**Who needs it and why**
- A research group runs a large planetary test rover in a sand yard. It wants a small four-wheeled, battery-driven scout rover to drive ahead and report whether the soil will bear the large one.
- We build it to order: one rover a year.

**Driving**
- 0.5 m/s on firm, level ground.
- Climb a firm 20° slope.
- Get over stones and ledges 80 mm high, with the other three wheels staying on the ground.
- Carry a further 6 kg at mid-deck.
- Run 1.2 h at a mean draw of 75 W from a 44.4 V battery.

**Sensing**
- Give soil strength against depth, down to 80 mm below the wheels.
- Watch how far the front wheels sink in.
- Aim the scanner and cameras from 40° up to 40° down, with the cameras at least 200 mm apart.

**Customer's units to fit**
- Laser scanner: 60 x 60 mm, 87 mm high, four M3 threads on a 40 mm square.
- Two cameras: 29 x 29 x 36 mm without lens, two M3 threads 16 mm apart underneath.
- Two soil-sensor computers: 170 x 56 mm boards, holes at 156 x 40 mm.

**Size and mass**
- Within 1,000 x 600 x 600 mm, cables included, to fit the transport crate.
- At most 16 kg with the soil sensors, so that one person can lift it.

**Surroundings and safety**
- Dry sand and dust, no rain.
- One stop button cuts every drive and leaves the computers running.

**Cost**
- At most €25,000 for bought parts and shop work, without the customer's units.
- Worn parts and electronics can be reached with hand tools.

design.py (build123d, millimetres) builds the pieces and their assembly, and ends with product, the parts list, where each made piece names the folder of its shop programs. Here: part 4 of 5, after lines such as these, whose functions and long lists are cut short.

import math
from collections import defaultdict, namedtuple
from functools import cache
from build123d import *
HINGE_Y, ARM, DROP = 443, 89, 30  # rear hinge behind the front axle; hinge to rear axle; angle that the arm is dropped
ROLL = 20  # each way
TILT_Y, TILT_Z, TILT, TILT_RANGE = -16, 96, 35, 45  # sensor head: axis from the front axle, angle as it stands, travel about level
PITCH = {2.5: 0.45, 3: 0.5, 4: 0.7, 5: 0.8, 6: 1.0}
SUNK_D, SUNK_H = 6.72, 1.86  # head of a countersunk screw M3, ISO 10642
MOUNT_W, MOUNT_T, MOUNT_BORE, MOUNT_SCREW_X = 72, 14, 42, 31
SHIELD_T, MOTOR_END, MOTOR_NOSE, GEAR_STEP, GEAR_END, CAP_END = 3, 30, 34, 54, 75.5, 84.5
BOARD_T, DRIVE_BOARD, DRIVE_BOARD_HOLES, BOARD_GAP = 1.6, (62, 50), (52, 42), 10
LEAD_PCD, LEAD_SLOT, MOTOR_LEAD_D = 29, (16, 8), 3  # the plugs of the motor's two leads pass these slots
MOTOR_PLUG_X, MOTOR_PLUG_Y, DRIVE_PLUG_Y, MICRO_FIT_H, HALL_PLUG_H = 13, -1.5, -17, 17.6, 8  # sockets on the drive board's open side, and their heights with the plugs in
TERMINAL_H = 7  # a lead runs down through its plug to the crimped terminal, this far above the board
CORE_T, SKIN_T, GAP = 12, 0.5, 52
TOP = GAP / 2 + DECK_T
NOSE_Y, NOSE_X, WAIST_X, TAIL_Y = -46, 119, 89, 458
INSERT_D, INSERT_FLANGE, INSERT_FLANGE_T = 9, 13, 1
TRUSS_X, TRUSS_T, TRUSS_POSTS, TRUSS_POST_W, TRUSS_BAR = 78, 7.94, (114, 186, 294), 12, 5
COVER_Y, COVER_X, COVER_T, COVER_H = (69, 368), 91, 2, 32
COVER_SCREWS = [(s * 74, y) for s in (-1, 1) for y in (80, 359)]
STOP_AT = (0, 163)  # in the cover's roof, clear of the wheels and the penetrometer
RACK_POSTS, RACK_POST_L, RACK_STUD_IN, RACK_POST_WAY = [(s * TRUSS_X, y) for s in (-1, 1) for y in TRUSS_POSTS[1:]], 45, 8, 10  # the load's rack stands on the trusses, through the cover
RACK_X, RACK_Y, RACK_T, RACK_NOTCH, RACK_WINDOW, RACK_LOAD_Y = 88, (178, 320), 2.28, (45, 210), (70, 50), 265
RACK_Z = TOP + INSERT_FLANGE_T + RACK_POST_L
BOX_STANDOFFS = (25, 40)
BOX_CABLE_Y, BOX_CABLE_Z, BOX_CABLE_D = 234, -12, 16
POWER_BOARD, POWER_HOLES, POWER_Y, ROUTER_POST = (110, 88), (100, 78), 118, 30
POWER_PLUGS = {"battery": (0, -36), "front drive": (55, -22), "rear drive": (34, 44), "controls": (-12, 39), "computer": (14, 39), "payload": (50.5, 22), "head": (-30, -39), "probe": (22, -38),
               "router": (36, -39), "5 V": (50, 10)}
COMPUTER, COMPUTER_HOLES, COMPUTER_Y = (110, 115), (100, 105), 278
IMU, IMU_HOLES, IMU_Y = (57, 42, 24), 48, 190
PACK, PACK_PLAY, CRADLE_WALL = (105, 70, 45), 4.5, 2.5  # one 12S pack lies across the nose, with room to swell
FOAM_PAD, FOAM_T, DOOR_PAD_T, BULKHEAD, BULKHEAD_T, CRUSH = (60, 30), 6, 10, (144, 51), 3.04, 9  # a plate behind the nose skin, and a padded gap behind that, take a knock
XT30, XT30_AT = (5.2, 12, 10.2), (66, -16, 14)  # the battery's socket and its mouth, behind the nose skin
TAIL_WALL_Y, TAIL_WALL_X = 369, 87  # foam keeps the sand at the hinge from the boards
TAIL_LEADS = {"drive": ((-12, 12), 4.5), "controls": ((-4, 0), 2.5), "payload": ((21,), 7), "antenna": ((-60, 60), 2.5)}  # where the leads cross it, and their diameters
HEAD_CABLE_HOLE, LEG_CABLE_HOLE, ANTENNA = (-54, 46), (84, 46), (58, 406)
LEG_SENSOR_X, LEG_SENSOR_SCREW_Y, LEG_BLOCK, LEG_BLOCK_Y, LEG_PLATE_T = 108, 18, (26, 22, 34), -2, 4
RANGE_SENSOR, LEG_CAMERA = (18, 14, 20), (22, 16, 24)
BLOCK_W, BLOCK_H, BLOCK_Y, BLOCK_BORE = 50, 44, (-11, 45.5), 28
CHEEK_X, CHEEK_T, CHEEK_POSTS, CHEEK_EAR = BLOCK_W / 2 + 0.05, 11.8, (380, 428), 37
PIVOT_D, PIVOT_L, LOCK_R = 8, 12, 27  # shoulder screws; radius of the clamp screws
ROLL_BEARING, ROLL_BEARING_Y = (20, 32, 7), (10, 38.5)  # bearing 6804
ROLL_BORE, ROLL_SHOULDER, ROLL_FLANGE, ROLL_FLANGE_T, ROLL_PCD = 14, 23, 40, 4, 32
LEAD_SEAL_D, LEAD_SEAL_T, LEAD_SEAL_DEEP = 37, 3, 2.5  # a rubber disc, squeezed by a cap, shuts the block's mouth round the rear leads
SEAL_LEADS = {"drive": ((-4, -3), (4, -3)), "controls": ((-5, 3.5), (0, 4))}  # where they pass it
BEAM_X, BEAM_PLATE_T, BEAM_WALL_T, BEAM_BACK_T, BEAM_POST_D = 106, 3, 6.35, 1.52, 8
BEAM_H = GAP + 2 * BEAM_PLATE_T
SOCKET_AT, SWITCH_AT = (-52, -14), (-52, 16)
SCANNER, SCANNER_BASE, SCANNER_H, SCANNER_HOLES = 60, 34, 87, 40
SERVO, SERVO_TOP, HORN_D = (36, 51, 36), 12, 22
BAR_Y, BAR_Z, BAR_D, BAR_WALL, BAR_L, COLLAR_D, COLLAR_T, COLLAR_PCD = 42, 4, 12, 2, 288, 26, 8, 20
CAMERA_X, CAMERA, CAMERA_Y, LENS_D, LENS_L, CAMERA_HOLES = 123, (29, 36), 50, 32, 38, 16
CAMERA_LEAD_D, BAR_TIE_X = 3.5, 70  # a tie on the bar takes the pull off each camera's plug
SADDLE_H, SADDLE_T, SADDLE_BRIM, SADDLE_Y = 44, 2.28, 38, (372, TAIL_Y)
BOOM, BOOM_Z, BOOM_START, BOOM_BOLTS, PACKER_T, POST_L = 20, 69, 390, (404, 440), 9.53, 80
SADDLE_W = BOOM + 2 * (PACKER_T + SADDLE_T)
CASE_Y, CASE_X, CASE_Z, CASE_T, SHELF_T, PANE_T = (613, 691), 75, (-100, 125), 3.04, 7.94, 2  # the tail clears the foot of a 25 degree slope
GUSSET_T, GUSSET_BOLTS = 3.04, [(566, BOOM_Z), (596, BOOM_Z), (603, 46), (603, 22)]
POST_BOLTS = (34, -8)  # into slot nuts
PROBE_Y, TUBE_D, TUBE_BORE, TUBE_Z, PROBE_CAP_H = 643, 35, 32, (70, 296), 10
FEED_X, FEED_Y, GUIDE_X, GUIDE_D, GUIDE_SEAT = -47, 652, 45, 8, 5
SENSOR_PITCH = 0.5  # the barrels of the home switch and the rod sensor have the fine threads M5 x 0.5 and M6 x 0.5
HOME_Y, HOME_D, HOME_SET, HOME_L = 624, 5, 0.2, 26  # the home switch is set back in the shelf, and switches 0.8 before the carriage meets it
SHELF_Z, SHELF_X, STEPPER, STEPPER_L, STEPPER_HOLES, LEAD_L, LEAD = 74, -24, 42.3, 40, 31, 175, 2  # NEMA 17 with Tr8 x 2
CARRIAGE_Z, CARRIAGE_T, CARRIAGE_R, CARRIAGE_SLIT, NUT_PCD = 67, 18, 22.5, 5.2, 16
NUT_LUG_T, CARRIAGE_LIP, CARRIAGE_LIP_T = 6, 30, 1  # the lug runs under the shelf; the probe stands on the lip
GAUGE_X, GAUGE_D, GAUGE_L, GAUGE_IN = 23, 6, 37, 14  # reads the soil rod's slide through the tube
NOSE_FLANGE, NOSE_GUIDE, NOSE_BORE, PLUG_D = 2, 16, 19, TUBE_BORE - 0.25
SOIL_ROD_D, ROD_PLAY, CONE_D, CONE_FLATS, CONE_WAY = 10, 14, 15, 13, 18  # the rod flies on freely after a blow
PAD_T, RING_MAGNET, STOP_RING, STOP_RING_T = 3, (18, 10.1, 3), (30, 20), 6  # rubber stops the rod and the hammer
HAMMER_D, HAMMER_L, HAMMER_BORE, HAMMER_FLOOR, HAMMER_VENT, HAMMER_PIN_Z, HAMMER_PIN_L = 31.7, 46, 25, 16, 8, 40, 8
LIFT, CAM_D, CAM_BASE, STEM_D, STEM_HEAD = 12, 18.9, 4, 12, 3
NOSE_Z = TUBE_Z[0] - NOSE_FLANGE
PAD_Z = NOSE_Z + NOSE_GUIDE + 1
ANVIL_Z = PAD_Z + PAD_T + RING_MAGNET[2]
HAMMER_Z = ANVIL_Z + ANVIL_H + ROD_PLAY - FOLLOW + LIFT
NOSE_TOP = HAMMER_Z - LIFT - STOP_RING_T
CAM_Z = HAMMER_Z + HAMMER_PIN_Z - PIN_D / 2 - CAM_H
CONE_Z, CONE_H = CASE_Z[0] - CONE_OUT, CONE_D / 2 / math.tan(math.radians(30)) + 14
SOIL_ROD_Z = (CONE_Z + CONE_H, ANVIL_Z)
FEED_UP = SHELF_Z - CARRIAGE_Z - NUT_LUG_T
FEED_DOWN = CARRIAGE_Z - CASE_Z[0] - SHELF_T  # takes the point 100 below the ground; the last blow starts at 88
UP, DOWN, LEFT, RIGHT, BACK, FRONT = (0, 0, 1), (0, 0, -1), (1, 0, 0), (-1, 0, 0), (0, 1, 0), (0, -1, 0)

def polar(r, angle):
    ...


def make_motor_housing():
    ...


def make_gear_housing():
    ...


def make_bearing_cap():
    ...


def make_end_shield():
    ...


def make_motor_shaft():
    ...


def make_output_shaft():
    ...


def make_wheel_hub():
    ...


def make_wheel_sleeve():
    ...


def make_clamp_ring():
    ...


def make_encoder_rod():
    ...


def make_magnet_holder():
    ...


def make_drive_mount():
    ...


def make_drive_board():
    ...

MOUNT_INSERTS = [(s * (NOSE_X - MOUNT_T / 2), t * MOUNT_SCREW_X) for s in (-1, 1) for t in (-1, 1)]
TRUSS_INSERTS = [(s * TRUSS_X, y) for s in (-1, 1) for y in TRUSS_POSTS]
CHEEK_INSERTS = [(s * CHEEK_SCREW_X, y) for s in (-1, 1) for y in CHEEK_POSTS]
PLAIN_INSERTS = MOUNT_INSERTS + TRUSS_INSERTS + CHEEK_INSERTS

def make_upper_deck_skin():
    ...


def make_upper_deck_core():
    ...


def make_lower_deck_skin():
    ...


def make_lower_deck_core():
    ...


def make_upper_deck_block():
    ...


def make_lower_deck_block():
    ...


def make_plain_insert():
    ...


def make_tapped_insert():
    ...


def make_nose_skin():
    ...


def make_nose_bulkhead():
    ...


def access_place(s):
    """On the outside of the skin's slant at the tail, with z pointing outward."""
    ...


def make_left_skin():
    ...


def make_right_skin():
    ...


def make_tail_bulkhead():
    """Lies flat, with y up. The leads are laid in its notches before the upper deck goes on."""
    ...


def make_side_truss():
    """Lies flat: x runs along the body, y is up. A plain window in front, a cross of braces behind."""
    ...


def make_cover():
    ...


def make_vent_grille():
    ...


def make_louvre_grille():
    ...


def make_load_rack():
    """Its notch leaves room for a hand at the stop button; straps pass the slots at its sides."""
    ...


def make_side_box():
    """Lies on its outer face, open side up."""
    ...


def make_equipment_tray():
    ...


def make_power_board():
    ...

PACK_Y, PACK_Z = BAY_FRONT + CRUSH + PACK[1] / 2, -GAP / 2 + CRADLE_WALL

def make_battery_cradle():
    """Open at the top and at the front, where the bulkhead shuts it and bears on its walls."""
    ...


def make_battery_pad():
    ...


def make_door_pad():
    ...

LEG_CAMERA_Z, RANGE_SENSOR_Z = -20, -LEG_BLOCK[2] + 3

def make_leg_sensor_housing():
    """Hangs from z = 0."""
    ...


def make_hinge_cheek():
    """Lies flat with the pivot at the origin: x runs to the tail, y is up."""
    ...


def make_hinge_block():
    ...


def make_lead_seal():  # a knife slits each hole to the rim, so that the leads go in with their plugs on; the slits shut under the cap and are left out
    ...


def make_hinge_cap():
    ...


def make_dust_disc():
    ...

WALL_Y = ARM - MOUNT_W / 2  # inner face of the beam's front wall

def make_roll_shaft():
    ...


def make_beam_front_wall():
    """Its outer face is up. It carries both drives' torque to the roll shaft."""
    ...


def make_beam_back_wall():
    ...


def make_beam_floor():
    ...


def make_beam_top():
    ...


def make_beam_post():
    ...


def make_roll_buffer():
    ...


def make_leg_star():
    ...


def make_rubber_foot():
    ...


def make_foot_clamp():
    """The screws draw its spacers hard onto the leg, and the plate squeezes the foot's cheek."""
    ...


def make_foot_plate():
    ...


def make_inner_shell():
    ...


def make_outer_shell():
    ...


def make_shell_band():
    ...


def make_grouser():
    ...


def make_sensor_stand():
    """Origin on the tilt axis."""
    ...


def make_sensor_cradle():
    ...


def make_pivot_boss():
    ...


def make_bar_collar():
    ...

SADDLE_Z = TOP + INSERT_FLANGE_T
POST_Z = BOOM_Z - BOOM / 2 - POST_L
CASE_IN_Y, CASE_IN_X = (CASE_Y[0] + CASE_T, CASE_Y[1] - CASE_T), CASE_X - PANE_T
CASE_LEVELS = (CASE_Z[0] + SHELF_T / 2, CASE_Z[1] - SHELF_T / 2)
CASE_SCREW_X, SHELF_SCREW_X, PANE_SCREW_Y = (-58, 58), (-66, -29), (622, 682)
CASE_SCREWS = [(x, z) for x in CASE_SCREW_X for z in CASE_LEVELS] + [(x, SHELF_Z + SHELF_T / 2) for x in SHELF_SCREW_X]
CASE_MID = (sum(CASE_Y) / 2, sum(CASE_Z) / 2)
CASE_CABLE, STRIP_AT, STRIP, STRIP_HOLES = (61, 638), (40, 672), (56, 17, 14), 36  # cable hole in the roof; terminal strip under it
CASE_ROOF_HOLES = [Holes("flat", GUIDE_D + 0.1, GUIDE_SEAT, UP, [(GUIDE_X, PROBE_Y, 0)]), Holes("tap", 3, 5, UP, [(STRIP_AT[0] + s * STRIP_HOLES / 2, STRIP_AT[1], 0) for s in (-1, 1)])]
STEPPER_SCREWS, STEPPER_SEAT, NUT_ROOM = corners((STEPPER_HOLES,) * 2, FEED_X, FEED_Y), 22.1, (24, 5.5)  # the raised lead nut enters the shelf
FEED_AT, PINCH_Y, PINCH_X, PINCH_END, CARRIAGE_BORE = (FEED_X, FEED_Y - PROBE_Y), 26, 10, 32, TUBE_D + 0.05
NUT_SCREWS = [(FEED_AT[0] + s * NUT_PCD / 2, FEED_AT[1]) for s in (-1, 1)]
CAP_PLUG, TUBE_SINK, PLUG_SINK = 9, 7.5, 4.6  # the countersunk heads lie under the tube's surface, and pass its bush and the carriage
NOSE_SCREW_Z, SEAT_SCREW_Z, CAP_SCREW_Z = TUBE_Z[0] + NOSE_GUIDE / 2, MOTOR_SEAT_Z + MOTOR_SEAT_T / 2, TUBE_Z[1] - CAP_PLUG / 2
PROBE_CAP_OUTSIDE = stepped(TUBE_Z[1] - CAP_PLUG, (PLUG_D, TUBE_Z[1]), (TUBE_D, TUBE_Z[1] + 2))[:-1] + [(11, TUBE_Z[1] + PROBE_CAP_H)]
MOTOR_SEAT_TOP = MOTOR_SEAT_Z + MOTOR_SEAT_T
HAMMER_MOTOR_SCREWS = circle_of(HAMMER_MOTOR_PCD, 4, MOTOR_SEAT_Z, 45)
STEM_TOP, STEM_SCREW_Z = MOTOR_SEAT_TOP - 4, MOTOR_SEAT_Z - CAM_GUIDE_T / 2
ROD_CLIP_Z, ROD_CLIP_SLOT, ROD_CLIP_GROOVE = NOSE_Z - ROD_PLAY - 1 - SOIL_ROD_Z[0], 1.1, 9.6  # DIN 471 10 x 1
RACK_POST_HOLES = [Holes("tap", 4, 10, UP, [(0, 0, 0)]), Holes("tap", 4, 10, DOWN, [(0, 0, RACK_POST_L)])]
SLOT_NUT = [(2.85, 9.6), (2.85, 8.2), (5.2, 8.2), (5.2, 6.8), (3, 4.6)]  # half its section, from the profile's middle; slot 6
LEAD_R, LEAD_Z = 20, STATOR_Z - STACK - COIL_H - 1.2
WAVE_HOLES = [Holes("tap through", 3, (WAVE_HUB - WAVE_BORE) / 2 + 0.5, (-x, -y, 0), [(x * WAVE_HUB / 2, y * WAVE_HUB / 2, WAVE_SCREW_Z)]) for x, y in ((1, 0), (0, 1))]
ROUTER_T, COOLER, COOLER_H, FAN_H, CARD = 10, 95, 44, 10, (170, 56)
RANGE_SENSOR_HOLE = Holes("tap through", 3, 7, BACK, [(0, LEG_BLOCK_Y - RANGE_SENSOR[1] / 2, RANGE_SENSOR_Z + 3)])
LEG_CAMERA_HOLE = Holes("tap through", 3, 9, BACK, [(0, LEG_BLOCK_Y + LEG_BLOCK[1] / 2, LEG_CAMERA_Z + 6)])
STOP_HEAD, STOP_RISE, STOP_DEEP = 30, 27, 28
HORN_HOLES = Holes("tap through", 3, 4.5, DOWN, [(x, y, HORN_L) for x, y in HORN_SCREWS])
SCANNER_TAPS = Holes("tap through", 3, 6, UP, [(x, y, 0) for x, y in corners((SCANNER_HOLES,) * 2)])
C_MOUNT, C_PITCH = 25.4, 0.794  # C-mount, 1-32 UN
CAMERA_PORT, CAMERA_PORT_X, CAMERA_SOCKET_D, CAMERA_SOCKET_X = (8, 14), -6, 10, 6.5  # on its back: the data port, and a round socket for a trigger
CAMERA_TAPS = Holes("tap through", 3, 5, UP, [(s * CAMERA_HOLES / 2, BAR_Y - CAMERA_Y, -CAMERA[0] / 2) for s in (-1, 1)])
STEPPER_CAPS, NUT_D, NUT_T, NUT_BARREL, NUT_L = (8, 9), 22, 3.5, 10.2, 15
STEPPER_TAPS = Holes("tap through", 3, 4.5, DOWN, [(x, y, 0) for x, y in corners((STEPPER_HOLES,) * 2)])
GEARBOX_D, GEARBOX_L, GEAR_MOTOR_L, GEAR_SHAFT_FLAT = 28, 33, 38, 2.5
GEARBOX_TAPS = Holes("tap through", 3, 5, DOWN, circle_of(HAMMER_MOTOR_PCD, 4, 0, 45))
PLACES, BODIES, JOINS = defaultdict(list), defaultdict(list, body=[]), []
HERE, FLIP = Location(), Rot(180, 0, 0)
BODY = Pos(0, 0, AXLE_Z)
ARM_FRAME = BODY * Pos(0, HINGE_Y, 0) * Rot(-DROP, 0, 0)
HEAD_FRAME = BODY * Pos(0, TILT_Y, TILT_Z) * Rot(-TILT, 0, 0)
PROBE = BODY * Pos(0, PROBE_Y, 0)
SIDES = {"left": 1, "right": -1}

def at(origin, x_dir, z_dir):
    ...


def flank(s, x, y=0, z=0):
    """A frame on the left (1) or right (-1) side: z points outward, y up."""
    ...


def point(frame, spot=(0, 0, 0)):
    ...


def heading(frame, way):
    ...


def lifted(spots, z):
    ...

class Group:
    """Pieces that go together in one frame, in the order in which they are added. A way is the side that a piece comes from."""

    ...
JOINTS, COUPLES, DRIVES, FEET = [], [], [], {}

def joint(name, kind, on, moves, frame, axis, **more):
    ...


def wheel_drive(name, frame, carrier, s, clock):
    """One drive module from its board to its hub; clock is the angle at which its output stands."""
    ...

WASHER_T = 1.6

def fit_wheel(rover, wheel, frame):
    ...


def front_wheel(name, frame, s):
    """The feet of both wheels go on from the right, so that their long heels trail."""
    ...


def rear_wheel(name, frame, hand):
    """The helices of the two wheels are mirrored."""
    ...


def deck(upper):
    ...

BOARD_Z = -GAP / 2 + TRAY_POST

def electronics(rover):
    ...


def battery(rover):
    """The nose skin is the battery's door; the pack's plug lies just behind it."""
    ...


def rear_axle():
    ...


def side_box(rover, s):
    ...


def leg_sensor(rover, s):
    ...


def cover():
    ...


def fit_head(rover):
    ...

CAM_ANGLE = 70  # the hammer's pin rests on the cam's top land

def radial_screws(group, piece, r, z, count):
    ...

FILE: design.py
def probe():
    """Motor, cam, spring and hammer go into the tube as one cartridge, and come out so.
    Cam, pin, sleeve and the tube's bore are greased with lithium grease with MoS2; the tube is shut against the sand."""
    tube, turn, flat, sunk = Group("probe", PROBE, "probe", 300), Rot(0, 0, CAM_ANGLE), Rot(0, 0, 90), (TUBE_D - TUBE_SINK + SUNK_D) / 2
    tube.put("Probe tube")
    motor = tube.sub("cartridge", reach=120)
    face = Pos(0, 0, MOTOR_SEAT_TOP)
    gearbox, _, shaft = motor.step([motor.place("Hammer gearbox", face * FLIP), motor.place("Hammer motor", face * FLIP), motor.place("Hammer motor shaft", face * flat * FLIP, "cam")], UP)
    motor.put("Hammer motor seat", way=DOWN)
    motor.screws("Cap screw with thread lock M3x12", HAMMER_MOTOR_SCREWS, DOWN)
    motor.put("Cam guide", way=DOWN)
    lifter = motor.sub("lifter", body="cam")
    lifter.put("Cam stem", flat)
    lifter.put("Hammer cam", Pos(0, 0, CAM_Z) * turn)
    lifter.screws("Set screw with thread lock M3x3", [point(turn, (0, (STEM_D - 0.1) / 2 + 3, CAM_Z + CAM_BASE))], heading(turn, BACK))
    motor.take(lifter, DOWN)
    motor.screws("Set screw with thread lock M3x3", [(0, GEAR_SHAFT_FLAT + 3, STEM_SCREW_Z)], BACK, "cam")
    motor.put("Hammer spring", Pos(0, 0, HAMMER_Z + HAMMER_L), DOWN)
    hammer = motor.put("Hammer", Pos(0, 0, HAMMER_Z), DOWN, "hammer")
    motor.put("Hammer pin", at((0, HAMMER_D / 2 - 0.25, HAMMER_Z + HAMMER_PIN_Z), LEFT, FRONT), BACK, "hammer", press=[hammer])
    tube.take(motor, UP)
    radial_screws(tube, "Countersunk screw with thread lock M3x8", sunk, SEAT_SCREW_Z, 4)
    tip = tube.sub("tip", body="soil rod", reach=200)
    rod = tip.put("Soil rod", Pos(0, 0, SOIL_ROD_Z[0]))
    tip.put("Stud with thread lock M6x20", Pos(0, 0, ANVIL_Z + 9))
    anvil = tip.put("Anvil", Pos(0, 0, ANVIL_Z))
    magnet = tip.put("Rod magnet", Pos(0, 0, PAD_Z + PAD_T), DOWN, glue=[anvil])
    tip.put("Anvil pad", Pos(0, 0, PAD_Z), DOWN, glue=[magnet])
    guide = tip.sub("guide", body="probe", reach=60)
    nose = guide.put("Probe nose")
    guide.put("Rod bush", Pos(0, 0, NOSE_Z + NOSE_GUIDE), press=[nose])
    guide.put("Hammer stop", Pos(0, 0, NOSE_TOP), glue=[nose])
    tip.take(guide, DOWN)
    tip.put("Rod circlip", Pos(0, 0, SOIL_ROD_Z[0] + ROD_CLIP_Z), DOWN, snap=[rod])
    tube.take(tip, DOWN)
    radial_screws(tube, "Countersunk screw with thread lock M3x8", sunk, NOSE_SCREW_Z, 4)
    top = tube.sub("top", reach=40)
    top.put("Slim cable sleeve", Pos(0, 0, PROBE_CAP_OUTSIDE[0][1]) * FLIP, DOWN, press=[top.put("Probe cap")])  # grips the lead
    tube.take(top, UP)
    radial_screws(tube, "Button screw with nylon patch M3x6", TUBE_D / 2, CAP_SCREW_Z, 2)
    joint("hammer cam", "hinge", "probe", "cam", PROBE * Pos(0, 0, CAM_Z), UP)
    joint("hammer", "slide", "probe", "hammer", PROBE * Pos(0, 0, HAMMER_Z), UP, range=[-LIFT, 0])
    joint("soil rod", "slide", "probe", "soil rod", PROBE * Pos(0, 0, ANVIL_Z), UP, range=[0, ROD_PLAY], holds_by="load")
    DRIVES.append({"joint": "hammer cam", "by": [gearbox, shaft], "rated": 0.6, "peak": 1.2, "speed": 360, "brake": False})
    return tube


def feed():
    axis = Group("feed", BODY, "body", LEAD_L + 20)
    axis.put("Motor shelf", Pos(0, 0, SHELF_Z))
    motor = Pos(FEED_X, FEED_Y, SHELF_Z + SHELF_T) * FLIP
    caps, _, screw = axis.unit({"Stepper caps": None, "Stepper stator": None, "Lead screw": "lead screw"}, motor)
    axis.screws("Cap screw with thread lock M3x8", lifted(STEPPER_SCREWS, SHELF_Z + 3.5), DOWN)
    axis.put("Home switch", Pos(FEED_X, HOME_Y, SHELF_Z + HOME_SET))
    slide = axis.sub("slide", Pos(0, PROBE_Y, CARRIAGE_Z), "probe", 40)
    carriage = slide.put("Carriage")
    slide.put("Guide bush", Pos(GUIDE_X, 0, CARRIAGE_T), press=[carriage])
    slide.put("Rod sensor", Pos(GAUGE_X, 0, CARRIAGE_T - GAUGE_IN))
    nut = slide.put("Lead nut", Pos(*FEED_AT, NUT_LUG_T))
    slide.screws("Button screw with nylon patch M3x8", lifted(NUT_SCREWS, NUT_LUG_T + NUT_T), UP)
    axis.take(slide, DOWN)
    joint("feed", "slide", "body", "probe", PROBE * Pos(0, 0, CARRIAGE_Z), DOWN, range=[-FEED_UP, FEED_DOWN])
    joint("lead screw", "hinge", "body", "lead screw", BODY * motor, UP)
    COUPLES.append({"follows": "lead screw", "drive": "feed", "ratio": -360 / LEAD, "between": [screw, nut], "unit": True})
    DRIVES.append({"joint": "feed", "by": [caps, screw], "rated": 200, "peak": 200, "speed": 20, "brake": False})
    return axis


def bolts(group, piece, spots, way, grip):
    group.screws(piece, spots, way)
    group.screws("Lock nut M5", [Vector(spot) - Vector(way) * grip for spot in spots], -Vector(way))


def penetrometer():
    case = Group("penetrometer", BODY, "body", 260)
    case.put("Boom", at((0, BOOM_START, BOOM_Z), LEFT, BACK))
    case.put("Boom post", Pos(0, CASE_Y[0] - BOOM / 2, POST_Z), DOWN)
    for z in POST_BOLTS:
        case.put("Slot nut M5", at((0, CASE_Y[0] - BOOM / 2, z), LEFT, BACK), DOWN)
    case.put("Boom gusset", flank(1, BOOM / 2), LEFT)
    case.put("Boom gusset", flank(1, -BOOM / 2 - GUSSET_T), RIGHT)
    bolts(case, "Cap screw M5x35", [(BOOM / 2 + GUSSET_T, y, z) for y, z in GUSSET_BOLTS], LEFT, BOOM + 2 * GUSSET_T)
    for s in SIDES.values():
        case.put("Boom packer", flank(s, BOOM / 2, sum(BOOM_BOLTS) / 2, BOOM_Z), (s, 0, 0))
    case.put("Boom saddle", Pos(0, 0, SADDLE_Z))
    bolts(case, "Cap screw M5x50", [(SADDLE_W / 2, y, BOOM_Z) for y in BOOM_BOLTS], LEFT, SADDLE_W)
    case.put("Case front", at((0, CASE_IN_Y[0], CASE_MID[1]), LEFT, FRONT), BACK)
    case.screws("Button screw with nylon patch M5x12", [(0, CASE_IN_Y[0], BOOM_Z)], BACK)
    case.screws("Button screw with nylon patch M5x8", [(0, CASE_IN_Y[0], z) for z in POST_BOLTS], BACK)
    case.take(feed(), BACK)
    case.screws("Button screw with nylon patch M4x10", [(x, CASE_Y[0], SHELF_Z + SHELF_T / 2) for x in SHELF_SCREW_X], FRONT, travel=40)
    case.put("Case floor", Pos(0, 0, CASE_Z[0]), DOWN)
    case.screws("Button screw with nylon patch M4x10", [(x, CASE_Y[0], CASE_LEVELS[0]) for x in CASE_SCREW_X], FRONT)
    case.put("Guide rod", Pos(GUIDE_X, PROBE_Y, CASE_Z[0] + SHELF_T - GUIDE_SEAT))
    lid = case.sub("roof", Pos(0, 0, CASE_Z[1] - SHELF_T), reach=60)
    roof = lid.put("Case roof")
    lid.put("Tube bush", Pos(0, PROBE_Y, SHELF_T), press=[roof])
    lid.put("Wide cable sleeve", Pos(*CASE_CABLE, SHELF_T), press=[roof])
    lid.put("Terminal strip", Pos(STRIP_AT) * FLIP, DOWN)
    lid.screws("Button screw with nylon patch M3x8", lifted(CASE_ROOF_HOLES[1].spots, -4), DOWN)
    case.take(lid, UP)
    case.screws("Button screw with nylon patch M4x10", [(x, CASE_Y[0], CASE_LEVELS[1]) for x in CASE_SCREW_X], FRONT, travel=40)
    case.put("Case back", at((0, CASE_Y[1], CASE_MID[1]), LEFT, FRONT), BACK)
    case.screws("Button screw with nylon patch M4x10", [(x, CASE_Y[1], z) for x, z in CASE_SCREWS], BACK)
    case.take(probe(), UP, 440)
    case.screws("Cap screw with thread lock M4x20", [(PINCH_X, PROBE_Y + PINCH_Y, CARRIAGE_Z + CARRIAGE_T / 2)], LEFT, "probe")
    JOINS.append(["Carriage-1", "Probe tube-1", "clamp"])
    case.put("Stud with thread lock M6x20", Pos(0, PROBE_Y, SOIL_ROD_Z[0] + 11), DOWN, "soil rod")
    case.put("Soil cone", Pos(0, PROBE_Y, CONE_Z), DOWN, "soil rod")
    for s in SIDES.values():
        case.put("Case pane", flank(s, CASE_IN_X, *CASE_MID), (s, 0, 0))
        case.screws("Button screw with nylon patch M3x8", [(s * CASE_X, y, z) for y in PANE_SCREW_Y for z in CASE_LEVELS], (s, 0, 0))
    return case


def build_rover():
    rover, lower, upper = Group("rover", BODY, "body", 450), deck(False), deck(True)
    rover.take(lower, UP)
    for side, s in SIDES.items():
        rover.put("Side truss", flank(1, s * TRUSS_X))
        rover.put("Hinge cheek", flank(1, s * (CHEEK_X + CHEEK_T / 2) - CHEEK_T / 2, HINGE_Y))
        rover.take(wheel_drive(f"front {side}", BODY * flank(s, NOSE_X), "body", s, 0), UP)
    rover.screws("Button screw with nylon patch M4x20", lifted(PLAIN_INSERTS, -TOP - INSERT_FLANGE_T), DOWN)
    electronics(rover)
    rover.take(rear_axle(), heading(ARM_FRAME, BACK))
    for s in SIDES.values():
        lock = point(BODY.inverse() * ARM_FRAME, (s * (CHEEK_X + CHEEK_T), LOCK_R, 0))
        rover.screws("Hinge pivot screw", [(s * BLOCK_W / 2, HINGE_Y, 0)], (s, 0, 0), "hinge block")
        rover.screws("Washer M6", [lock], (s, 0, 0), "hinge block", 20)
        rover.screws("Cap screw with thread lock M6x25", [Vector(lock) + (s * WASHER_T, 0, 0)], (s, 0, 0), "hinge block", 40)
    rover.put("Tail bulkhead", at((0, TAIL_WALL_Y + FOAM_T / 2, 0), LEFT, FRONT), glue=[lower.top])
    rover.take(upper, UP)
    rover.screws("Button screw with nylon patch M4x20", lifted([spot for spot in MOUNT_INSERTS + TRUSS_INSERTS if spot not in RACK_POSTS], TOP + INSERT_FLANGE_T), UP)
    rover.screws("Stud with thread lock M4x30", lifted(RACK_POSTS, TOP + INSERT_FLANGE_T + RACK_STUD_IN), UP)
    rover.row("Rack post", [Pos(x, y, TOP + INSERT_FLANGE_T) for x, y in RACK_POSTS])
    rover.take(penetrometer(), UP)
    rover.screws("Button screw with nylon patch M4x25", lifted(CHEEK_INSERTS, SADDLE_Z + SADDLE_T), UP)
    for side, s in SIDES.items():
        skin = rover.put(f"{side.title()} skin", way=(s, 0, 0), glue=[lower.core])  # the upper deck lifts out between the skins
        rover.put("Hole plug", access_place(s), heading(access_place(s), UP), travel=30, snap=[skin])
        side_box(rover, s)
        leg_sensor(rover, s)
    battery(rover)
    rover.take(cover(), UP)
    rover.screws("Button screw with nylon patch M4x10", lifted(COVER_SCREWS, TOP + COVER_T), UP)
    rover.put("Load rack", Pos(0, 0, RACK_Z))
    rover.screws("Button screw with nylon patch M4x10", lifted(RACK_POSTS, RACK_Z + RACK_T), UP)
    fit_head(rover)
    for side, s in SIDES.items():
        front, rear = BODY * flank(s, NOSE_X), ARM_FRAME * flank(s, BEAM_X, ARM)
        fit_wheel(rover, front_wheel(f"front {side}", front, s), front)
        fit_wheel(rover, rear_wheel(f"rear {side}", rear, s), rear)
    joint("hinge", "hinge", "body", "hinge block", ARM_FRAME, LEFT, range=[0, DROP], holds_by=["Washer M6-1", "Hinge cheek-1"])  # the right cheek is clamped and stopped in the same way
    joint("axle roll", "hinge", "hinge block", "beam", ARM_FRAME * Pos(0, BLOCK_Y[1], 0), BACK, range=[-ROLL, ROLL])
    return rover.steps


def copies(piece, shape):
    return [place * shape for place in PLACES[piece]]


# ================================================================ parts list
MADE = {  # material and finish: pieces
    ("aluminium 6061-T6", "polished aluminium"): ["Motor housing", "Gear housing", "Bearing cap", "End shield"],
    ("stainless steel 303", "bright steel"): ["Motor shaft", "Roll shaft", "Cam stem", "Soil rod", "Wheel sleeve"],
    ("aluminium 7075-T6", "#4a4a48 anodised aluminium"): ["Output shaft", "Wheel hub"],
    ("stainless steel 304", "bright steel"): ["Clamp ring", "Encoder rod", "Guide rod"],
    ("aluminium 6061-T6", "aluminium"): ["Magnet holder", "Drive mount", "Plain insert", "Tapped insert", "Hinge cheek", "Hinge block", "Beam front wall", "Beam post", "Pivot boss", "Bar collar", "Camera seat", "Boom packer", "Case roof", "Case floor", "Motor shelf", "Carriage", "Probe nose", "Probe cap", "Hammer motor seat"],
    ("FR4", "green"): ["Drive board", "Power board"],
    ("phenolic laminate", "#c9a07a plastic"): ["Upper deck skin", "Lower deck skin"],
    ("foam", "#e6dfc8 plastic"): ["Upper deck core", "Lower deck core"],
    ("ABS", "black plastic"): ["Nose skin", "Left skin", "Right skin"],
    ("aluminium 6061-T6", "black anodised aluminium"): ["Side truss", "Camera bar"],
    ("ASA", "#c9a07a plastic"): ["Cover"],
    ("aluminium 5052-H32", "aluminium"): ["Vent grille", "Louvre grille", "Equipment tray", "Beam back wall", "Shell band", "Grouser", "Sensor stand", "Sensor cradle", "Boom saddle", "Boom gusset", "Case front", "Case back", "Hinge cap", "Load rack"],
    ("aluminium 5052-H32", "#8d8f92 paint"): ["Side box"],
    ("ASA", "black plastic"): ["Battery cradle", "Inner shell", "Outer shell"],
    ("ASA", "white plastic"): ["Leg sensor housing"],
    ("TPU", "black rubber"): ["Roll buffer"],
    ("phenolic laminate", "#c9ae62 plastic"): ["Beam floor", "Beam top"],
    ("acetal (POM)", "#2b2a4e plastic"): ["Leg star"],
    ("rubber NR", "#5d5640 rubber"): ["Rubber foot"],
    ("ASA", "#2f86a8 plastic"): ["Foot plate"],
    ("aluminium 6063-T6", "aluminium"): ["Boom", "Boom post"],
    ("acrylic", "clear"): ["Case pane"],
    ("aluminium 6061-T6", "clear anodised aluminium"): ["Probe tube"],
    ("case-hardening steel 16MnCr5", "blackened steel"): ["Hammer cam"],
    ("alloy steel 42CrMo4", "blackened steel"): ["Hammer", "Anvil"],
    ("spring steel", "steel"): ["Hammer spring"],
    ("rubber NBR", "black rubber"): ["Anvil pad", "Hammer stop", "Lead seal"],
    ("stainless steel 420", "bright steel"): ["Soil cone"],
    ("phosphor bronze", "bronze"): ["Cam guide"],
    ("phenolic laminate", "#b58a5e plastic"): ["Upper deck block", "Lower deck block"],
    ("foam", "#303030 rubber"): ["Battery pad", "Door pad", "Tail bulkhead"],
    ("aluminium 5052-H32", "plain aluminium"): ["Nose bulkhead"],
    ("acetal (POM)", "black plastic"): ["Dust disc"],
    ("ASA", "#3a372c plastic"): ["Foot clamp"],
}


def thread(male, d, start, end, pitch=None):
    return {"male": male, "d": d, "pitch": pitch or PITCH[d], "from": list(start), "to": list(end)}


def tapped(*tables):
    return [thread(False, h.d, spot, Vector(spot) + Vector(h.way) * h.depth) for h in tables for spot in h.spots]


def sold_as(name, **pieces):
    """The pieces of a bought unit, each as (material, finish, grams) or (material, finish, grams, threads)."""
    return {piece.replace("_", " "): {"bought": name, **dict(zip(("material", "finish", "grams", "threads"), data))} for piece, data in pieces.items()}


BOUGHT = {  # bushes, sleeves, seals and clinch parts are sold oversize for their press, and drawn as they sit
    **sold_as("frameless brushless motor kit 50 x 8 with Hall sensors, 48 V, 5000 rpm, 0.25 N m at 3.4 A, 0.7 N m peak", Stator=("laminated silicon steel", "steel", 39.6), Windings=("copper, potted", "copper", 43),
              Hall_board=("glass-epoxy board", "green", 1.9), Rotor=("steel ring with neodymium magnets", "nickel", 32.5)),
    **sold_as("strain wave reducer, cup set size 14, 100 to 1, 7.8 N m rated, 28 N m peak", Circular_spline=("cast iron", "grey steel", 45), Flexspline=("alloy steel", "bright steel", 18),
              Wave_generator=("bearing steel", "bright steel", 27, tapped(*WAVE_HOLES))),
    **sold_as("crossed roller bearing 25 x 41 x 8, split outer ring, 3.83 kN", Roller_bearing_outer_ring=("bearing steel", "ground steel", 29), Roller_bearing_inner_ring=("bearing steel", "ground steel", 21)),
    **sold_as("rotary shaft seal 25 x 40 x 7, type A, nbr", Shaft_seal=("rubber", "black rubber", 11.8)),
    **sold_as("disc magnet 8 x 5, magnetised across, neodymium N42", Encoder_magnet=("neodymium", "nickel", 1.9)),
    **sold_as("shaft circlip DIN 471 25 x 1.2, groove 23.9 x 1.3", Output_circlip=("spring steel", "blackened spring steel", 1.8)),
    **sold_as("shaft circlip DIN 471 20 x 1.2, groove 19 x 1.3", Roll_circlip=("spring steel", "blackened spring steel", 1.3)),
    **sold_as("shaft circlip DIN 471 10 x 1, groove 9.6 x 1.1", Rod_circlip=("spring steel", "blackened spring steel", 0.4)),
    **sold_as("lithium polymer battery pack 12S 44.4 V 2.1 Ah, with pull strap and its own 12-cell balancing and protection board, 100 V 20 A, and thermistor", Battery_pack=("lithium polymer cells", "blue plastic", 700)),
    **sold_as("XT30 plug and socket, keyed, 15 A", Battery_plug=("pa6", "yellow plastic", 0.8), Battery_socket=("pa6", "yellow plastic", 1)),
    **sold_as("ring magnet 18 x 10 x 3, magnetised along its axis, plastic-bonded neodymium", Rod_magnet=("bonded neodymium", "black paint", 3.1)),
    **sold_as("magnetic position sensor M6 x 0.5 with lock nut, 25 mm range, 0.05 mm, analogue output, 12 V 0.3 W", Rod_sensor=("stainless steel", "steel", 6, [thread(True, GAUGE_D, (0, 0, 0.5), (0, 0, GAUGE_IN), SENSOR_PITCH)])),
    **sold_as("hole plug 20 mm, flat head 24, panel 0.8 to 3.2", Hole_plug=("pa66", "black plastic", 1.29)),
    **sold_as("embedded computer 1.7 GHz, 12 V 22 W, on its carrier with heat sink and fan", Computer=("circuit board and aluminium", "black anodised aluminium", 420)),
    **sold_as("router board 2.4 GHz 802.11n, with printed antennas and two antenna plugs, 12 V 4 W", Router=("circuit board", "green", 85)),
    **sold_as("inertial measuring unit, USB, 5 V 0.5 W", Inertial_unit=("aluminium", "orange paint", 55)),
    **sold_as("single board computer with motor and sensor interface for the soil payload, 12 V 5 W", Payload_card=("circuit board", "green", 190)),
    **sold_as("antenna socket RP-SMA, bulkhead, for potting", Antenna_socket=("brass", "gold", 7)),
    **sold_as("infrared range sensor 40 to 300 mm, 5 V 0.2 W", Range_sensor=("ABS", "#e0603a plastic", 8, tapped(RANGE_SENSOR_HOLE))),
    **sold_as("board camera in a case, USB, 5 V 0.8 W", Leg_camera=("ABS", "black plastic", 18, tapped(LEG_CAMERA_HOLE))),
    **sold_as("emergency stop button 16 mm, 30 mm head, twist release, 1 NC", Stop_button_body=("pa6", "yellow plastic", 5, [thread(True, 16, (0, 0, -9.5), (0, 0, -0.5), 1)]), Stop_button_head=("pa6", "red plastic", 6),
              Stop_button_contacts=("pa6", "grey plastic", 5)),
    **sold_as("fixing ring M16 x 1 of the stop button", Stop_button_nut=("pa6", "grey plastic", 1.5, [thread(False, 16, (0, 0, 0), (0, 0, 4), 1)])),
    **sold_as("charging socket GX12 with its nut, 2 pins, 125 V, 5 A", Charge_socket=("zinc alloy, nickel plated", "nickel", 6, [thread(True, 12, (0, 0, 0), (0, 0, 9.5), 1)]),
              Charge_socket_nut=("brass, nickel plated", "nickel", 1, [thread(False, 12, (0, 0, 0), (0, 0, 2), 1)])),
    **sold_as("miniature toggle switch with its nut, 6 mm bush, 125 V, 3 A", Main_switch=("pa6 and brass", "nickel", 4, [thread(True, 6, (0, 0, -3), (0, 0, 5), 0.75)]),
              Main_switch_nut=("brass, nickel plated", "nickel", 0.4, [thread(False, 6, (0, 0, 0), (0, 0, 1.6), 0.75)])),

    **sold_as("serial bus servo with encoder, 12 V, 46 rpm, 1 N m lasting, 2.5 N m at 1.4 A, 4 N m stalled", Servo_case=("pa6", "black plastic", 77), Servo_horn=("aluminium", "black anodised aluminium", 5, tapped(HORN_HOLES))),
    **sold_as("laser scanner 270 degrees, 30 m, 905 nm, 12 V 8 W", Scanner_body=("polycarbonate on an aluminium base", "black plastic", 180, tapped(SCANNER_TAPS)), Scanner_ring=("polycarbonate", "#e8631c plastic", 20),
              Scanner_cap=("polycarbonate", "black plastic", 10)),
    **sold_as("camera 656 x 494 pixels with 118 degree lens, 12 V 2 W", Camera_body=("aluminium", "#a3202a paint", 60, [*tapped(CAMERA_TAPS), thread(False, C_MOUNT, (0, -CAMERA[1] / 2, 0), (0, 5 - CAMERA[1] / 2, 0), C_PITCH)]),
              Camera_lens=("aluminium and glass", "black paint", 55, [thread(True, C_MOUNT, (0, 0, 0), (0, 0, -3.8), C_PITCH)])),
    **sold_as("stepper motor NEMA 17 x 40 with lead screw Tr8 x 2 x 175 and flanged nut, 1.7 A, 200 N", Stepper_caps=("die-cast aluminium", "aluminium", 54, tapped(STEPPER_TAPS)), Stepper_stator=("laminated steel", "black paint", 220),
              Lead_screw=("stainless steel 304", "rolled steel", 51, [thread(True, 8, (0, 0, 3), (0, 0, LEAD_L), LEAD)]),
              Lead_nut=("brass", "brass", 14, [thread(False, 8, (0, 0, NUT_T + 1.5 - NUT_L), (0, 0, NUT_T + 1.5), LEAD)])),
    **sold_as("inductive proximity switch M5 x 0.5 with lock nut, flush, 1 mm range on any metal, 12 V", Home_switch=("stainless steel", "steel", 5, [thread(True, HOME_D, (0, 0, 0), (0, 0, SHELF_T - HOME_SET), SENSOR_PITCH)])),
    **sold_as("terminal strip, 10 poles in two rows, 1 mm2, 6 A", Terminal_strip=("pa6", "white plastic", 14)),
    **sold_as("planetary gear motor 28 mm with ball bearings, 12 V, 60 rpm, 0.6 N m, 1.2 N m peak, 120 N along the shaft", Hammer_gearbox=("steel and zinc", "steel", 85.8, tapped(GEARBOX_TAPS)), Hammer_motor=("zinc steel", "grey zinc steel", 85),
              Hammer_motor_shaft=("steel C45", "steel", 5.3)),
    **sold_as("slit rubber cable bushing for an 8 x 16 slot, closed round one 3 mm lead, epdm", Lead_bush=("rubber", "black rubber", 0.8)),
    **sold_as("flanged rubber cable sleeve 15 x 18 x 14, epdm", Wide_cable_sleeve=("rubber", "black rubber", 1.4)),
    **sold_as("flanged rubber cable sleeve 6 x 9 x 14, epdm", Slim_cable_sleeve=("rubber", "black rubber", 0.6)),
    **sold_as("flanged plain bush 5 x 7 x 5, flange 11, plastic", Tilt_bush=("filled pa6 with solid lubricant", "dark grey plastic", 0.2)),
    **sold_as("flanged plain bush 8 x 10 x 10, flange 15, plastic", Guide_bush=("filled pa6 with solid lubricant", "dark grey plastic", 0.6)),
    **sold_as("flanged plain bush 10 x 12 x 17, flange 18, plastic", Rod_bush=("filled pa6 with solid lubricant", "dark grey plastic", 1)),
    **sold_as("flanged plain bush 35 x 39 x 26, flange 47, plastic", Tube_bush=("filled pa6 with solid lubricant", "dark grey plastic", 10.3)),
    **sold_as("shoulder screw 8 x 12, M6, ISO 7379, 12.9, with thread lock", Hinge_pivot_screw=("alloy steel 12.9", "blackened steel", 11.9, [thread(True, 6, (0, 0, -2.7), (0, 0, -11))])),
    **sold_as("shoulder screw 5 x 6, M4, 12.9, with thread lock", Tilt_pivot_screw=("alloy steel 12.9", "blackened steel", 3.4, [thread(True, 4, (0, 0, -1.8), (0, 0, -8))])),
    **sold_as("aluminium round spacer M3 x 10, plain, outside 6", Spacer_M3x10=("aluminium", "plain aluminium", 0.55)),
    **sold_as("female hexagon standoff M4 x 45, tapped at both ends, 7 across flats, aluminium", Rack_post=("aluminium", "plain aluminium", 4.4, tapped(*RACK_POST_HOLES))),
    **sold_as("sliding T-slot nut M5 for 20 x 20 profile, slot 6", Slot_nut_M5=("zinc steel", "zinc steel", 2.9, [thread(False, 5, (0, 0, SLOT_NUT[0][1]), (0, 0, SLOT_NUT[-1][1]))])),
    **sold_as("small-head locating pin 3 x 8, shank m6, head 2.9, hardened steel", Locating_pin=("hardened steel, 60 HRC", "ground steel", 0.4)),
    **sold_as("hardened dowel pin 4 m6 x 8 with extraction thread M2, steel", Hammer_pin=("hardened steel, 60 HRC", "ground steel", 0.7)),
    **{f"Standoff M3x{length}": {"bought": f"male-female hexagon standoff M3 x {length} + 6, 5.5 across flats, brass", "material": "brass", "finish": "brass", "grams": round(0.22 * length, 1),
                                 "threads": [thread(True, 3, (0, 0, -0.75), (0, 0, -6)), thread(False, 3, (0, 0, length), (0, 0, length - 6))]} for length in (ROUTER_POST, *BOX_STANDOFFS)},
}
# Legs and hammer shake everything, so each machine screw is locked: by a lock nut, by adhesive thread lock, or, on the button screws,
# many of which clamp acrylic, ABS or ASA that the adhesive would crack, by a nylon patch (DIN 267-28).
STANDARDS = {"Cap screw": "ISO4762", "Button screw": "ISO7380", "Set screw": "ISO4026", "Tapping screw": "TAPPING", "Pin": "ISO2338", "Stud": "ROD", "Washer": "ISO7089", "Lock nut": "ISO7040",
             "Countersunk screw": "ISO10642", "Heat-set insert": "INSERT", "Clinch nut": "CLINCH", "Clinch standoff": "STANDOFF"}
NAMED = {"O-ring": "ORING 48x1", **{f"{place} bearing {ring} ring": f"BEARING {size}" for place, size in (("Motor", 688), ("Roll", 6804)) for ring in ("inner", "outer")}}


def parts_list():
    pieces = {name: {"folder": name.lower().replace(" ", "_"), "material": material, "finish": finish} for (material, finish), names in MADE.items() for name in names}
    for name in PLACES:
        kind, _, size = name.replace(" with thread lock", "").replace(" with nylon patch", "").rpartition(" ")
        if name not in pieces:
            pieces[name] = BOUGHT.get(name) or {"bought": NAMED.get(name) or f"{STANDARDS[kind]} {size}"}
    return pieces


# ================================================================ harness
def cable(d, *runs, finish="black rubber"):
    """Each run is (body, frame, points); the cable passes the points in a smooth curve."""
    spots = [(body, Vector(point(frame, p))) for body, frame, points in runs for p in points]
    legs = [(b[1] - a[1]).normalized() for a, b in zip(spots, spots[1:])]
    ways = [(before + after).normalized() for before, after in zip(legs[:1] + legs, legs + legs[-1:])]
    return {"d": d, "finish": finish, "through": [[body, list(spot), [round(v, 3) for v in way]] for (body, spot), way in zip(spots, ways)]}


def inside(*points, s=1):
    return "body", BODY, [(s * x, y, z) for x, y, z in points]


def plug(name, high):
    x, y = POWER_PLUGS[name]
    return x, POWER_Y + y, BOARD_Z + BOARD_T + high


def through_roll_shaft(lead, k, x, z):
    """Square through the seal in the block's mouth, and on to x, z in the shaft's bore."""
    a, b = SEAL_LEADS[lead][k]
    return "hinge block", ARM_FRAME, [*[(a, BLOCK_Y[0] + y, b) for y in (-15, -3, LEAD_SEAL_DEEP + 2)], (x, ROLL_BEARING_Y[0] - 3, z), (x, ROLL_BEARING_Y[1], z)]


def through_tail_wall(lead, k):
    xs, d = TAIL_LEADS[lead]
    return [(xs[k], TAIL_WALL_Y + s * (FOAM_T / 2 + 2), (GAP - d) / 2 - 0.05) for s in (-1, 1)]


def motor_leads(body, frame):
    """They loop round the edge of the board and down into its sockets, with slack to lift the board."""
    face, edge, leads = -MOUNT_T - BOARD_GAP - BOARD_T, DRIVE_BOARD[0] / 2 + 2.5, []
    for s, high, finish in ((1, MICRO_FIT_H, "red plastic"), (-1, HALL_PLUG_H, "grey plastic")):
        bush = [(LEAD_R - 2, LEAD_Z), (LEAD_PCD / 2 + 0.3, SHIELD_T + 1), (LEAD_PCD / 2, -0.5), (LEAD_PCD / 2, -4.5)]
        way = [(17, -MOUNT_T), (24, -MOUNT_T - BOARD_GAP / 2), (edge - 1.5, face + 3.5), (edge, face - 3), (edge - 1, face - high),
               (MOTOR_PLUG_X + 10, face - high - 9), (MOTOR_PLUG_X + 2, face - high - 5), (MOTOR_PLUG_X, face - high - 1), (MOTOR_PLUG_X, face - TERMINAL_H)]
        leads.append(cable(MOTOR_LEAD_D, (body, frame, [(s * x, 0, z) for x, z in bush] + [(s * x, MOTOR_PLUG_Y, z) for x, z in way]), finish=finish))
    return leads


def cables():
    socket_x, flange_y, card_x, roof = MOUNT_T + BOARD_GAP + BOARD_T + MICRO_FIT_H, WALL_Y + ROLL_FLANGE_T, TRUSS_X + TRUSS_T / 2 + BOX_STANDOFFS[0], CASE_Z[1]
    pack_front, computer_top, router_top = PACK_Y - PACK[1] / 2, BOARD_Z + BOARD_T + 18, BOARD_Z + 2 * BOARD_T + ROUTER_POST
    (hole_x, hole_y), terminal_x = HEAD_CABLE_HOLE, socket_x - MICRO_FIT_H + TERMINAL_H
    (plug_x, plug_y, plug_z), leads = XT30_AT, []
    for side, s in SIDES.items():
        pole = "red rubber" if s > 0 else "black rubber"
        leads += motor_leads("body", BODY * flank(s, NOSE_X)) + motor_leads("beam", ARM_FRAME * flank(s, BEAM_X, ARM))
        leads += [
            cable(2.5, inside(*[(x, y, plug_z + 2.5 * s) for x, y in ((44, pack_front), (49, pack_front - 5.5), (58, pack_front - 6), (plug_x - 1.5, pack_front + 1), (plug_x, plug_y - 8))]), finish=pole),
            cable(2.5, inside(*[(x, y, plug_z + 2.5 * s) for x, y in ((plug_x, plug_y + XT30[1]), (plug_x, 26), (54, 50))], (26, 64 - 2 * s, 9), (5 + 3 * s, 77, 5), (2.5 * s, *plug("battery", 11)[1:])), finish=pole),
            cable(4.5, inside(plug("front drive", 4), (66, 91, -12), (71, 76, -12), (67, 50, -13), (63.5, 22, -13), (66, 5, -15.5), (NOSE_X - socket_x, 0, DRIVE_PLUG_Y), (NOSE_X - terminal_x, 0, DRIVE_PLUG_Y), s=s)),
            cable(4.5, inside(plug("rear drive", 4), (36, 182, -8), (42, 215, 7), (43, 270, 8), (42, 320, 8), (26, 346, 17), *through_tail_wall("drive", 1), (7, 394, 19), s=s), through_roll_shaft("drive", s > 0, s * 3, -2.4),
                  ("beam", ARM_FRAME, [(s * 3, flange_y, -2.4), (s * 7, 73, -7), (s * 24, ARM - 2, -15), (s * 50, ARM, DRIVE_PLUG_Y), (s * (BEAM_X - socket_x), ARM, DRIVE_PLUG_Y), (s * (BEAM_X - terminal_x), ARM, DRIVE_PLUG_Y)])),
            cable(2.5, inside((20, POWER_Y + 44, router_top + 4), (30, 180, 18), (56, 230, 19), (62, 330, 19), *through_tail_wall("antenna", 1), (59, 391, 15), (ANTENNA[0], ANTENNA[1] - 3, 17), (*ANTENNA, GAP / 2), s=s)),
            cable(3, inside(plug("payload", 7), (52, 146, 0), (60, 160, 4), (64, 200, -8), (68, 222, -14), (80, BOX_CABLE_Y - 4, -15), (card_x, BOX_CABLE_Y - 4, -15), s=s)),
            cable(3, inside((13, POWER_Y + 44, router_top + 5), (24, 176, 20), (50, 196, 12), (64, 216, 0), (72, 231, -6), (82, BOX_CABLE_Y, -6.3), (card_x, BOX_CABLE_Y, -6.3), s=s), finish="blue plastic"),
            cable(3, inside((card_x, BOX_CABLE_Y - 4, -10), (76, BOX_CABLE_Y - 4, -10), (68, 219, -9), (69, 190, -16), (69, 110, -19), (80, 70, -16), (84, 51, -19), (*LEG_CABLE_HOLE, -GAP / 2 - 2),
                            (*LEG_CABLE_HOLE, -TOP - 1), (92, 43, -52), (LEG_SENSOR_X - 3, 35, -58), (LEG_SENSOR_X, LEG_BLOCK_Y + LEG_BLOCK[1] / 2 + LEG_CAMERA[1], -TOP + LEG_CAMERA_Z), s=s)),
            cable(1.5, inside((LEG_SENSOR_X, LEG_BLOCK_Y + RANGE_SENSOR[1] / 2, -TOP - 38), (LEG_SENSOR_X - 5, 9, -TOP - 38), (LEG_SENSOR_X - 8, 13, -TOP - 36), (LEG_SENSOR_X - 9, 16, -TOP - 32), s=s)),
        ]
    socket, switch = [(x, ARM + y) for x, y in (SOCKET_AT, SWITCH_AT)]
    for k, end in enumerate(([(-16, 78, 4), (-42, socket[1] + 2, 6), (*socket, BEAM_H / 2 - 13)], [(-8, 90, 3), (-30, switch[1] - 4, 1), (-47, switch[1], 3), (*switch, BEAM_H / 2 - 18)])):
        x, y, z = plug("controls", 7)
        leads.append(cable(2.5, inside((x + 5 * k - 5, y, z), (x + 4 * k - 6, y + 3, 3), (-22 + 3 * k, 176, 12), (-40, 222, 13 + 3 * k), (-40, 318, 13 + 3 * k), (-16 + 2 * k, 346, 18 + 2 * k),
                                     *through_tail_wall("controls", k), (3 * k - 3, 398, 23)),
                           through_roll_shaft("controls", k, 3 * k - 3, 3), ("beam", ARM_FRAME, [(3 * k - 3, flange_y, 3), (4 * k - 5, 68, 3), *end])))
    leads += [
        cable(3.5, inside(plug("computer", 7), (15, 161, 4), (18, 176, 12), (22, 205, 12), (24, COMPUTER_Y - 44, computer_top))),
        cable(2.5, inside((x + 5, y, z), (-5, 161, 2), (2, 167, 11), (5, 172, 22), (12, 183, 33), (21, 198, 39), (15, 214, 42), (0, 221, 42), (-16, 213, 41), (-21, 198, 39), (-14, 183, 37),
                          (STOP_AT[0] - 4.4, STOP_AT[1] + 6.6, TOP + COVER_H - STOP_DEEP - 6))),  # to the stop button, with a loop to lift the cover by
        cable(3, inside((0, IMU_Y + IMU[1] / 2, -4), (0, COMPUTER_Y - COOLER / 2, -4))),
        cable(2.5, inside(plug("5 V", 5), (48, 131, 1), (40, 150, 3), (30, 172, 0), (IMU_HOLES / 2 - 4, 182, -2))),
        cable(3, inside(plug("probe", 7), (24, 81, 1), (38, 98, 7), (60, 134, 6), (65, 168, -3), (64, 200, -13), (69, 225, -18), (80, BOX_CABLE_Y, -17.7), (card_x, BOX_CABLE_Y, -17.7))),
        cable(2.5, inside(plug("router", 7), (36, 76, 0), (36, 69, 10), (35, 72, 19), (34, 84, router_top + 1))),
        cable(4, inside((-6, POWER_Y + 44, router_top + 5), (-6, 190, 18), (-6, 215, 12), (-6, COMPUTER_Y - 44, computer_top)), finish="blue plastic"),
        cable(3, inside(plug("head", 7), (-35, 77, 1), (-48, 66, 8), (hole_x - 3, hole_y + 4, 22), (hole_x - 3, hole_y + 3, TOP), (-60, 46, 50), (-66, 30, 52), (-68, 14, 58), (-68, TILT_Y + SERVO[0] / 2, 64))),
        cable(4, inside((-28, POWER_Y + 27, router_top + 5), (-38, 120, 23), (-41, 88, 22), (-46, 68, 16), (hole_x + 2, hole_y + 6, 18), (hole_x + 2, hole_y + 3, TOP), (-52, 57, 53), (-51, 71, 64), (-43, 96, 72), (-25, 105, 73),
                        (-8, 94, 72)), ("head", HEAD_FRAME, [(-8, 66, 20), (-8, 46, 14.5), (-8, SCANNER / 2, 14)])),
        cable(2, inside((-36, COMPUTER_Y - 44, computer_top), (-53, 205, 17), (-59, 150, 18), (-59, 80, 18), (hole_x, hole_y + 2, 20), (hole_x, hole_y, TOP), (-64, 42, 54), (-74, 26, 57), (-77, TILT_Y + SERVO[0] / 2, 64))),
        cable(2.5, inside((-58, TILT_Y + SERVO[0] / 2, 64), (-58, 14, 57), (-50, 30, 53), (-44, 49, 54), (-37, 76, 57), (-22, 96, 60), (-6, 97, 64), (4, 85, 68)),
              ("head", HEAD_FRAME, [(2, 66, 20), (2, 46, 14.5), (2, SCANNER / 2, 14)])),
    ]
    # The head's leads lie in loops behind it, which open as it looks down and keep 50 mm or more to spare at the end of the tilt.
    loops = {1: [(-42, 47, 50), (-32, 57, 55), (-6, 97, 55), (28, 105, 61), (47, 75, 67), (53, 42, 70)], -1: [(-64, 46, 52), (-74, 55, 62), (-83, 84, 71), (-67, 99, 75), (-44, 86, 76), (-46, 50, 71), (-58, 33, 70)]}
    for s, loop in loops.items():
        back, port, dx, on_bar = CAMERA_Y + CAMERA[1] / 2, CAMERA_X + s * CAMERA_PORT_X, 3 * s, BAR_Y + (BAR_D + CAMERA_LEAD_D) / 2 + 1
        turn = [(port - 14 + x, back + 12 + y, 27 - a / 25) for a in range(180, -1, -45) for x, y in [polar(14, a)]]
        tied = [(BAR_TIE_X - 5, on_bar, BAR_Z), (BAR_TIE_X + 4, on_bar, BAR_Z), (port - 29, on_bar + 12, 12), *turn, (port, back, 27)]
        leads.append(cable(CAMERA_LEAD_D, inside((-44, COMPUTER_Y - 44 + dx, computer_top), (-58, 205, 10 + dx), (-63, 150, 10 + dx), (-62, 80, 10 + dx), (hole_x + dx, hole_y + 1, 16), (hole_x + dx, hole_y - 3, TOP), *loop),
                           ("head", HEAD_FRAME, [(s * x, y, z) for x, y, z in tied])))
        leads.append(cable(1.5, ("head", HEAD_FRAME, [(s * BAR_TIE_X, BAR_Y + CAMERA_LEAD_D / 2 + 1.3 * y, BAR_Z + z) for y, z in (polar(7, a) for a in range(0, 360, 45))]), finish="black plastic"))
    gauge_top = CARRIAGE_Z + CARRIAGE_T - GAUGE_IN + GAUGE_L
    strip, (cx, cy), poles = (STRIP_AT[0], STRIP_AT[1] - STRIP[1] / 2, roof - SHELF_T - 9), CASE_CABLE, (STRIP_AT[1], roof - SHELF_T - STRIP[2])
    leads += [
        cable(7, inside((card_x, BOX_CABLE_Y + 4, -12), (76, BOX_CABLE_Y + 4, -12), (61, 260, -8), (63, 318, -4), (52, 342, 7), (31, 352, 18), *through_tail_wall("payload", 0), (15, 394, 18), (13, 412, 20),
                        (12, 428, 38), (13, 448, 50), (22, 474, 56),
                        (46, 480, 62), (54, 452, 76), (40, 420, 90), (12, 414, 90), (4, 446, 90), (12, 500, 112), (26, 548, 138), (38, 594, 152), (cx - 6, cy - 16, roof + 25), (cx - 3.4, cy, roof + 2),
                        (cx - 3.4, cy, roof - 20), (cx - 6, cy + 17, roof - 40), (strip[0] + 12, *poles))),
        cable(1.5, inside(*[(cx + 1.7 * x, cy + y, roof - 15) for x, y in (polar(4.6, a) for a in range(0, 360, 45))]), finish="white plastic"),  # a tie under the sleeve takes the pull off both leads
        cable(2, inside((SADDLE_W / 2 + 1.5, 428, 58), (SADDLE_W / 2 + 1.5, 430, 80), (16, 436, 92), (8, 443, 104), (4, 452, 132)), finish="white plastic"),  # the tie that holds the lead's spare turn
        cable(6, inside((strip[0] + 24, *poles), (cx + 3.6, cy + 17, roof - 40), (cx + 3.6, cy, roof - 20), (cx + 3.6, cy, roof + 2), (cx + 2, cy - 8, roof + 42), (76, PROBE_Y - 44, roof + 84),
                        (86, PROBE_Y - 60, TUBE_Z[1] - 36)),
              ("probe", PROBE, [(68, -47, TUBE_Z[1] + 24), (30, -21, TUBE_Z[1] + 54), (3, -2, TUBE_Z[1] + 36), (0, 0, TUBE_Z[1] + PROBE_CAP_H), (0, 0, MOTOR_SEAT_TOP + GEARBOX_L + GEAR_MOTOR_L + 2)])),
        *[cable(1.5, (body, frame, [(x + a, y + b, z) for a, b in (polar(3.8, k) for k in range(0, 360, 45))]), finish="black plastic")  # ties keep the probe lead's braid from fraying
          for body, frame, (x, y, z) in (("body", BODY, (cx + 3.1, cy - 1, roof + 12)), ("probe", PROBE, (0, 0, TUBE_Z[1] + PROBE_CAP_H + 8)))],
        cable(3, inside((strip[0] - 12, STRIP_AT[1] + STRIP[1] / 2, strip[2]), (16, 684, strip[2]), (-30, 684, strip[2] + 2), (FEED_X + 3, 681, strip[2] + 5), (FEED_X, FEED_Y + STEPPER / 2, SHELF_Z + SHELF_T + STEPPER_L - 8))),
        cable(2, inside((strip[0] - 12, *strip[1:]), (33, 654, 101), (32, 636, 98), (17, 622.5, 96), (-17, 621.5, 98), (FEED_X + 14, HOME_Y - 2, 111), (FEED_X + 3, HOME_Y, 110),
                        (FEED_X, HOME_Y, SHELF_Z + HOME_SET + HOME_L))),
        cable(2, ("probe", PROBE, [(GAUGE_X, 0, gauge_top), (GAUGE_X, 6, gauge_top + 5.5), (GAUGE_X, 14, gauge_top), (GAUGE_X, 20, gauge_top - 35)]),  # its loop unrolls as the probe goes down
              inside((25, 668, 14), (32, 673, 5), (39, 677, 14), (STRIP_AT[0], 675, 70), (STRIP_AT[0], *poles))),
    ]
    return leads


if __name__ == "__main__":
    ORDER = build_rover()
    assembly = Compound(children=[
        *copies("Motor housing", make_motor_housing()),  # Motor housing
        *copies("Gear housing", make_gear_housing()),  # Gear housing
        *copies("Bearing cap", make_bearing_cap()),  # Bearing cap
        *copies("End shield", make_end_shield()),  # End shield
        *copies("Motor shaft", make_motor_shaft()),  # Motor shaft
        *copies("Output shaft", make_output_shaft()),  # Output shaft
        *copies("Wheel hub", make_wheel_hub()),  # Wheel hub
        *copies("Wheel sleeve", make_wheel_sleeve()),  # Wheel sleeve
        *copies("Clamp ring", make_clamp_ring()),  # Clamp ring
        *copies("Encoder rod", make_encoder_rod()),  # Encoder rod
        *copies("Magnet holder", make_magnet_holder()),  # Magnet holder
        *copies("Drive mount", make_drive_mount()),  # Drive mount
        *copies("Drive board", make_drive_board()),  # Drive board
        *copies("Upper deck skin", make_upper_deck_skin()),  # Upper deck skin
        *copies("Upper deck core", make_upper_deck_core()),  # Upper deck core
        *copies("Lower deck skin", make_lower_deck_skin()),  # Lower deck skin
        *copies("Lower deck core", make_lower_deck_core()),  # Lower deck core
        *copies("Upper deck block", make_upper_deck_block()),  # Upper deck block
        *copies("Lower deck block", make_lower_deck_block()),  # Lower deck block
        *copies("Plain insert", make_plain_insert()),  # Plain insert
        *copies("Tapped insert", make_tapped_insert()),  # Tapped insert
        *copies("Nose skin", make_nose_skin()),  # Nose skin
        *copies("Nose bulkhead", make_nose_bulkhead()),  # Nose bulkhead
        *copies("Left skin", make_left_skin()),  # Left skin
        *copies("Right skin", make_right_skin()),  # Right skin
        *copies("Tail bulkhead", make_tail_bulkhead()),  # Tail bulkhead
        *copies("Side truss", make_side_truss()),  # Side truss
        *copies("Cover", make_cover()),  # Cover
        *copies("Vent grille", make_vent_grille()),  # Vent grille
        *copies("Louvre grille", make_louvre_grille()),  # Louvre grille
        *copies("Load rack", make_load_rack()),  # Load rack
        *copies("Side box", make_side_box()),  # Side box
        *copies("Equipment tray", make_equipment_tray()),  # Equipment tray
        *copies("Power board", make_power_board()),  # Power board
        *copies("Battery cradle", make_battery_cradle()),  # Battery cradle
        *copies("Battery pad", make_battery_pad()),  # Battery pad
        *copies("Door pad", make_door_pad()),  # Door pad
        *copies("Leg sensor housing", make_leg_sensor_housing()),  # Leg sensor housing
        *copies("Hinge cheek", make_hinge_cheek()),  # Hinge cheek
        *copies("Hinge block", make_hinge_block()),  # Hinge block
        *copies("Dust disc", make_dust_disc()),  # Dust disc
        *copies("Lead seal", make_lead_seal()),  # Lead seal
        *copies("Hinge cap", make_hinge_cap()),  # Hinge cap
        *copies("Roll shaft", make_roll_shaft()),  # Roll shaft
        *copies("Roll buffer", make_roll_buffer()),  # Roll buffer
        *copies("Beam front wall", make_beam_front_wall()),  # Beam front wall
        *copies("Beam back wall", make_beam_back_wall()),  # Beam back wall
        *copies("Beam floor", make_beam_floor()),  # Beam floor
        *copies("Beam top", make_beam_top()),  # Beam top
        *copies("Beam post", make_beam_post()),  # Beam post
        *copies("Leg star", make_leg_star()),  # Leg star
        *copies("Rubber foot", make_rubber_foot()),  # Rubber foot
        *copies("Foot clamp", make_foot_clamp()),  # Foot clamp
        *copies("Foot plate", make_foot_plate()),  # Foot plate
        *copies("Inner shell", make_inner_shell()),  # Inner shell
        *copies("Outer shell", make_outer_shell()),  # Outer shell
        *copies("Shell band", make_shell_band()),  # Shell band
        *copies("Grouser", make_grouser()),  # Grouser
        *copies("Sensor stand", make_sensor_stand()),  # Sensor stand
        *copies("Sensor cradle", make_sensor_cradle()),  # Sensor cradle
        *copies("Pivot boss", make_pivot_boss()),  # Pivot boss
        *copies("Bar collar", make_bar_collar()),  # Bar collar
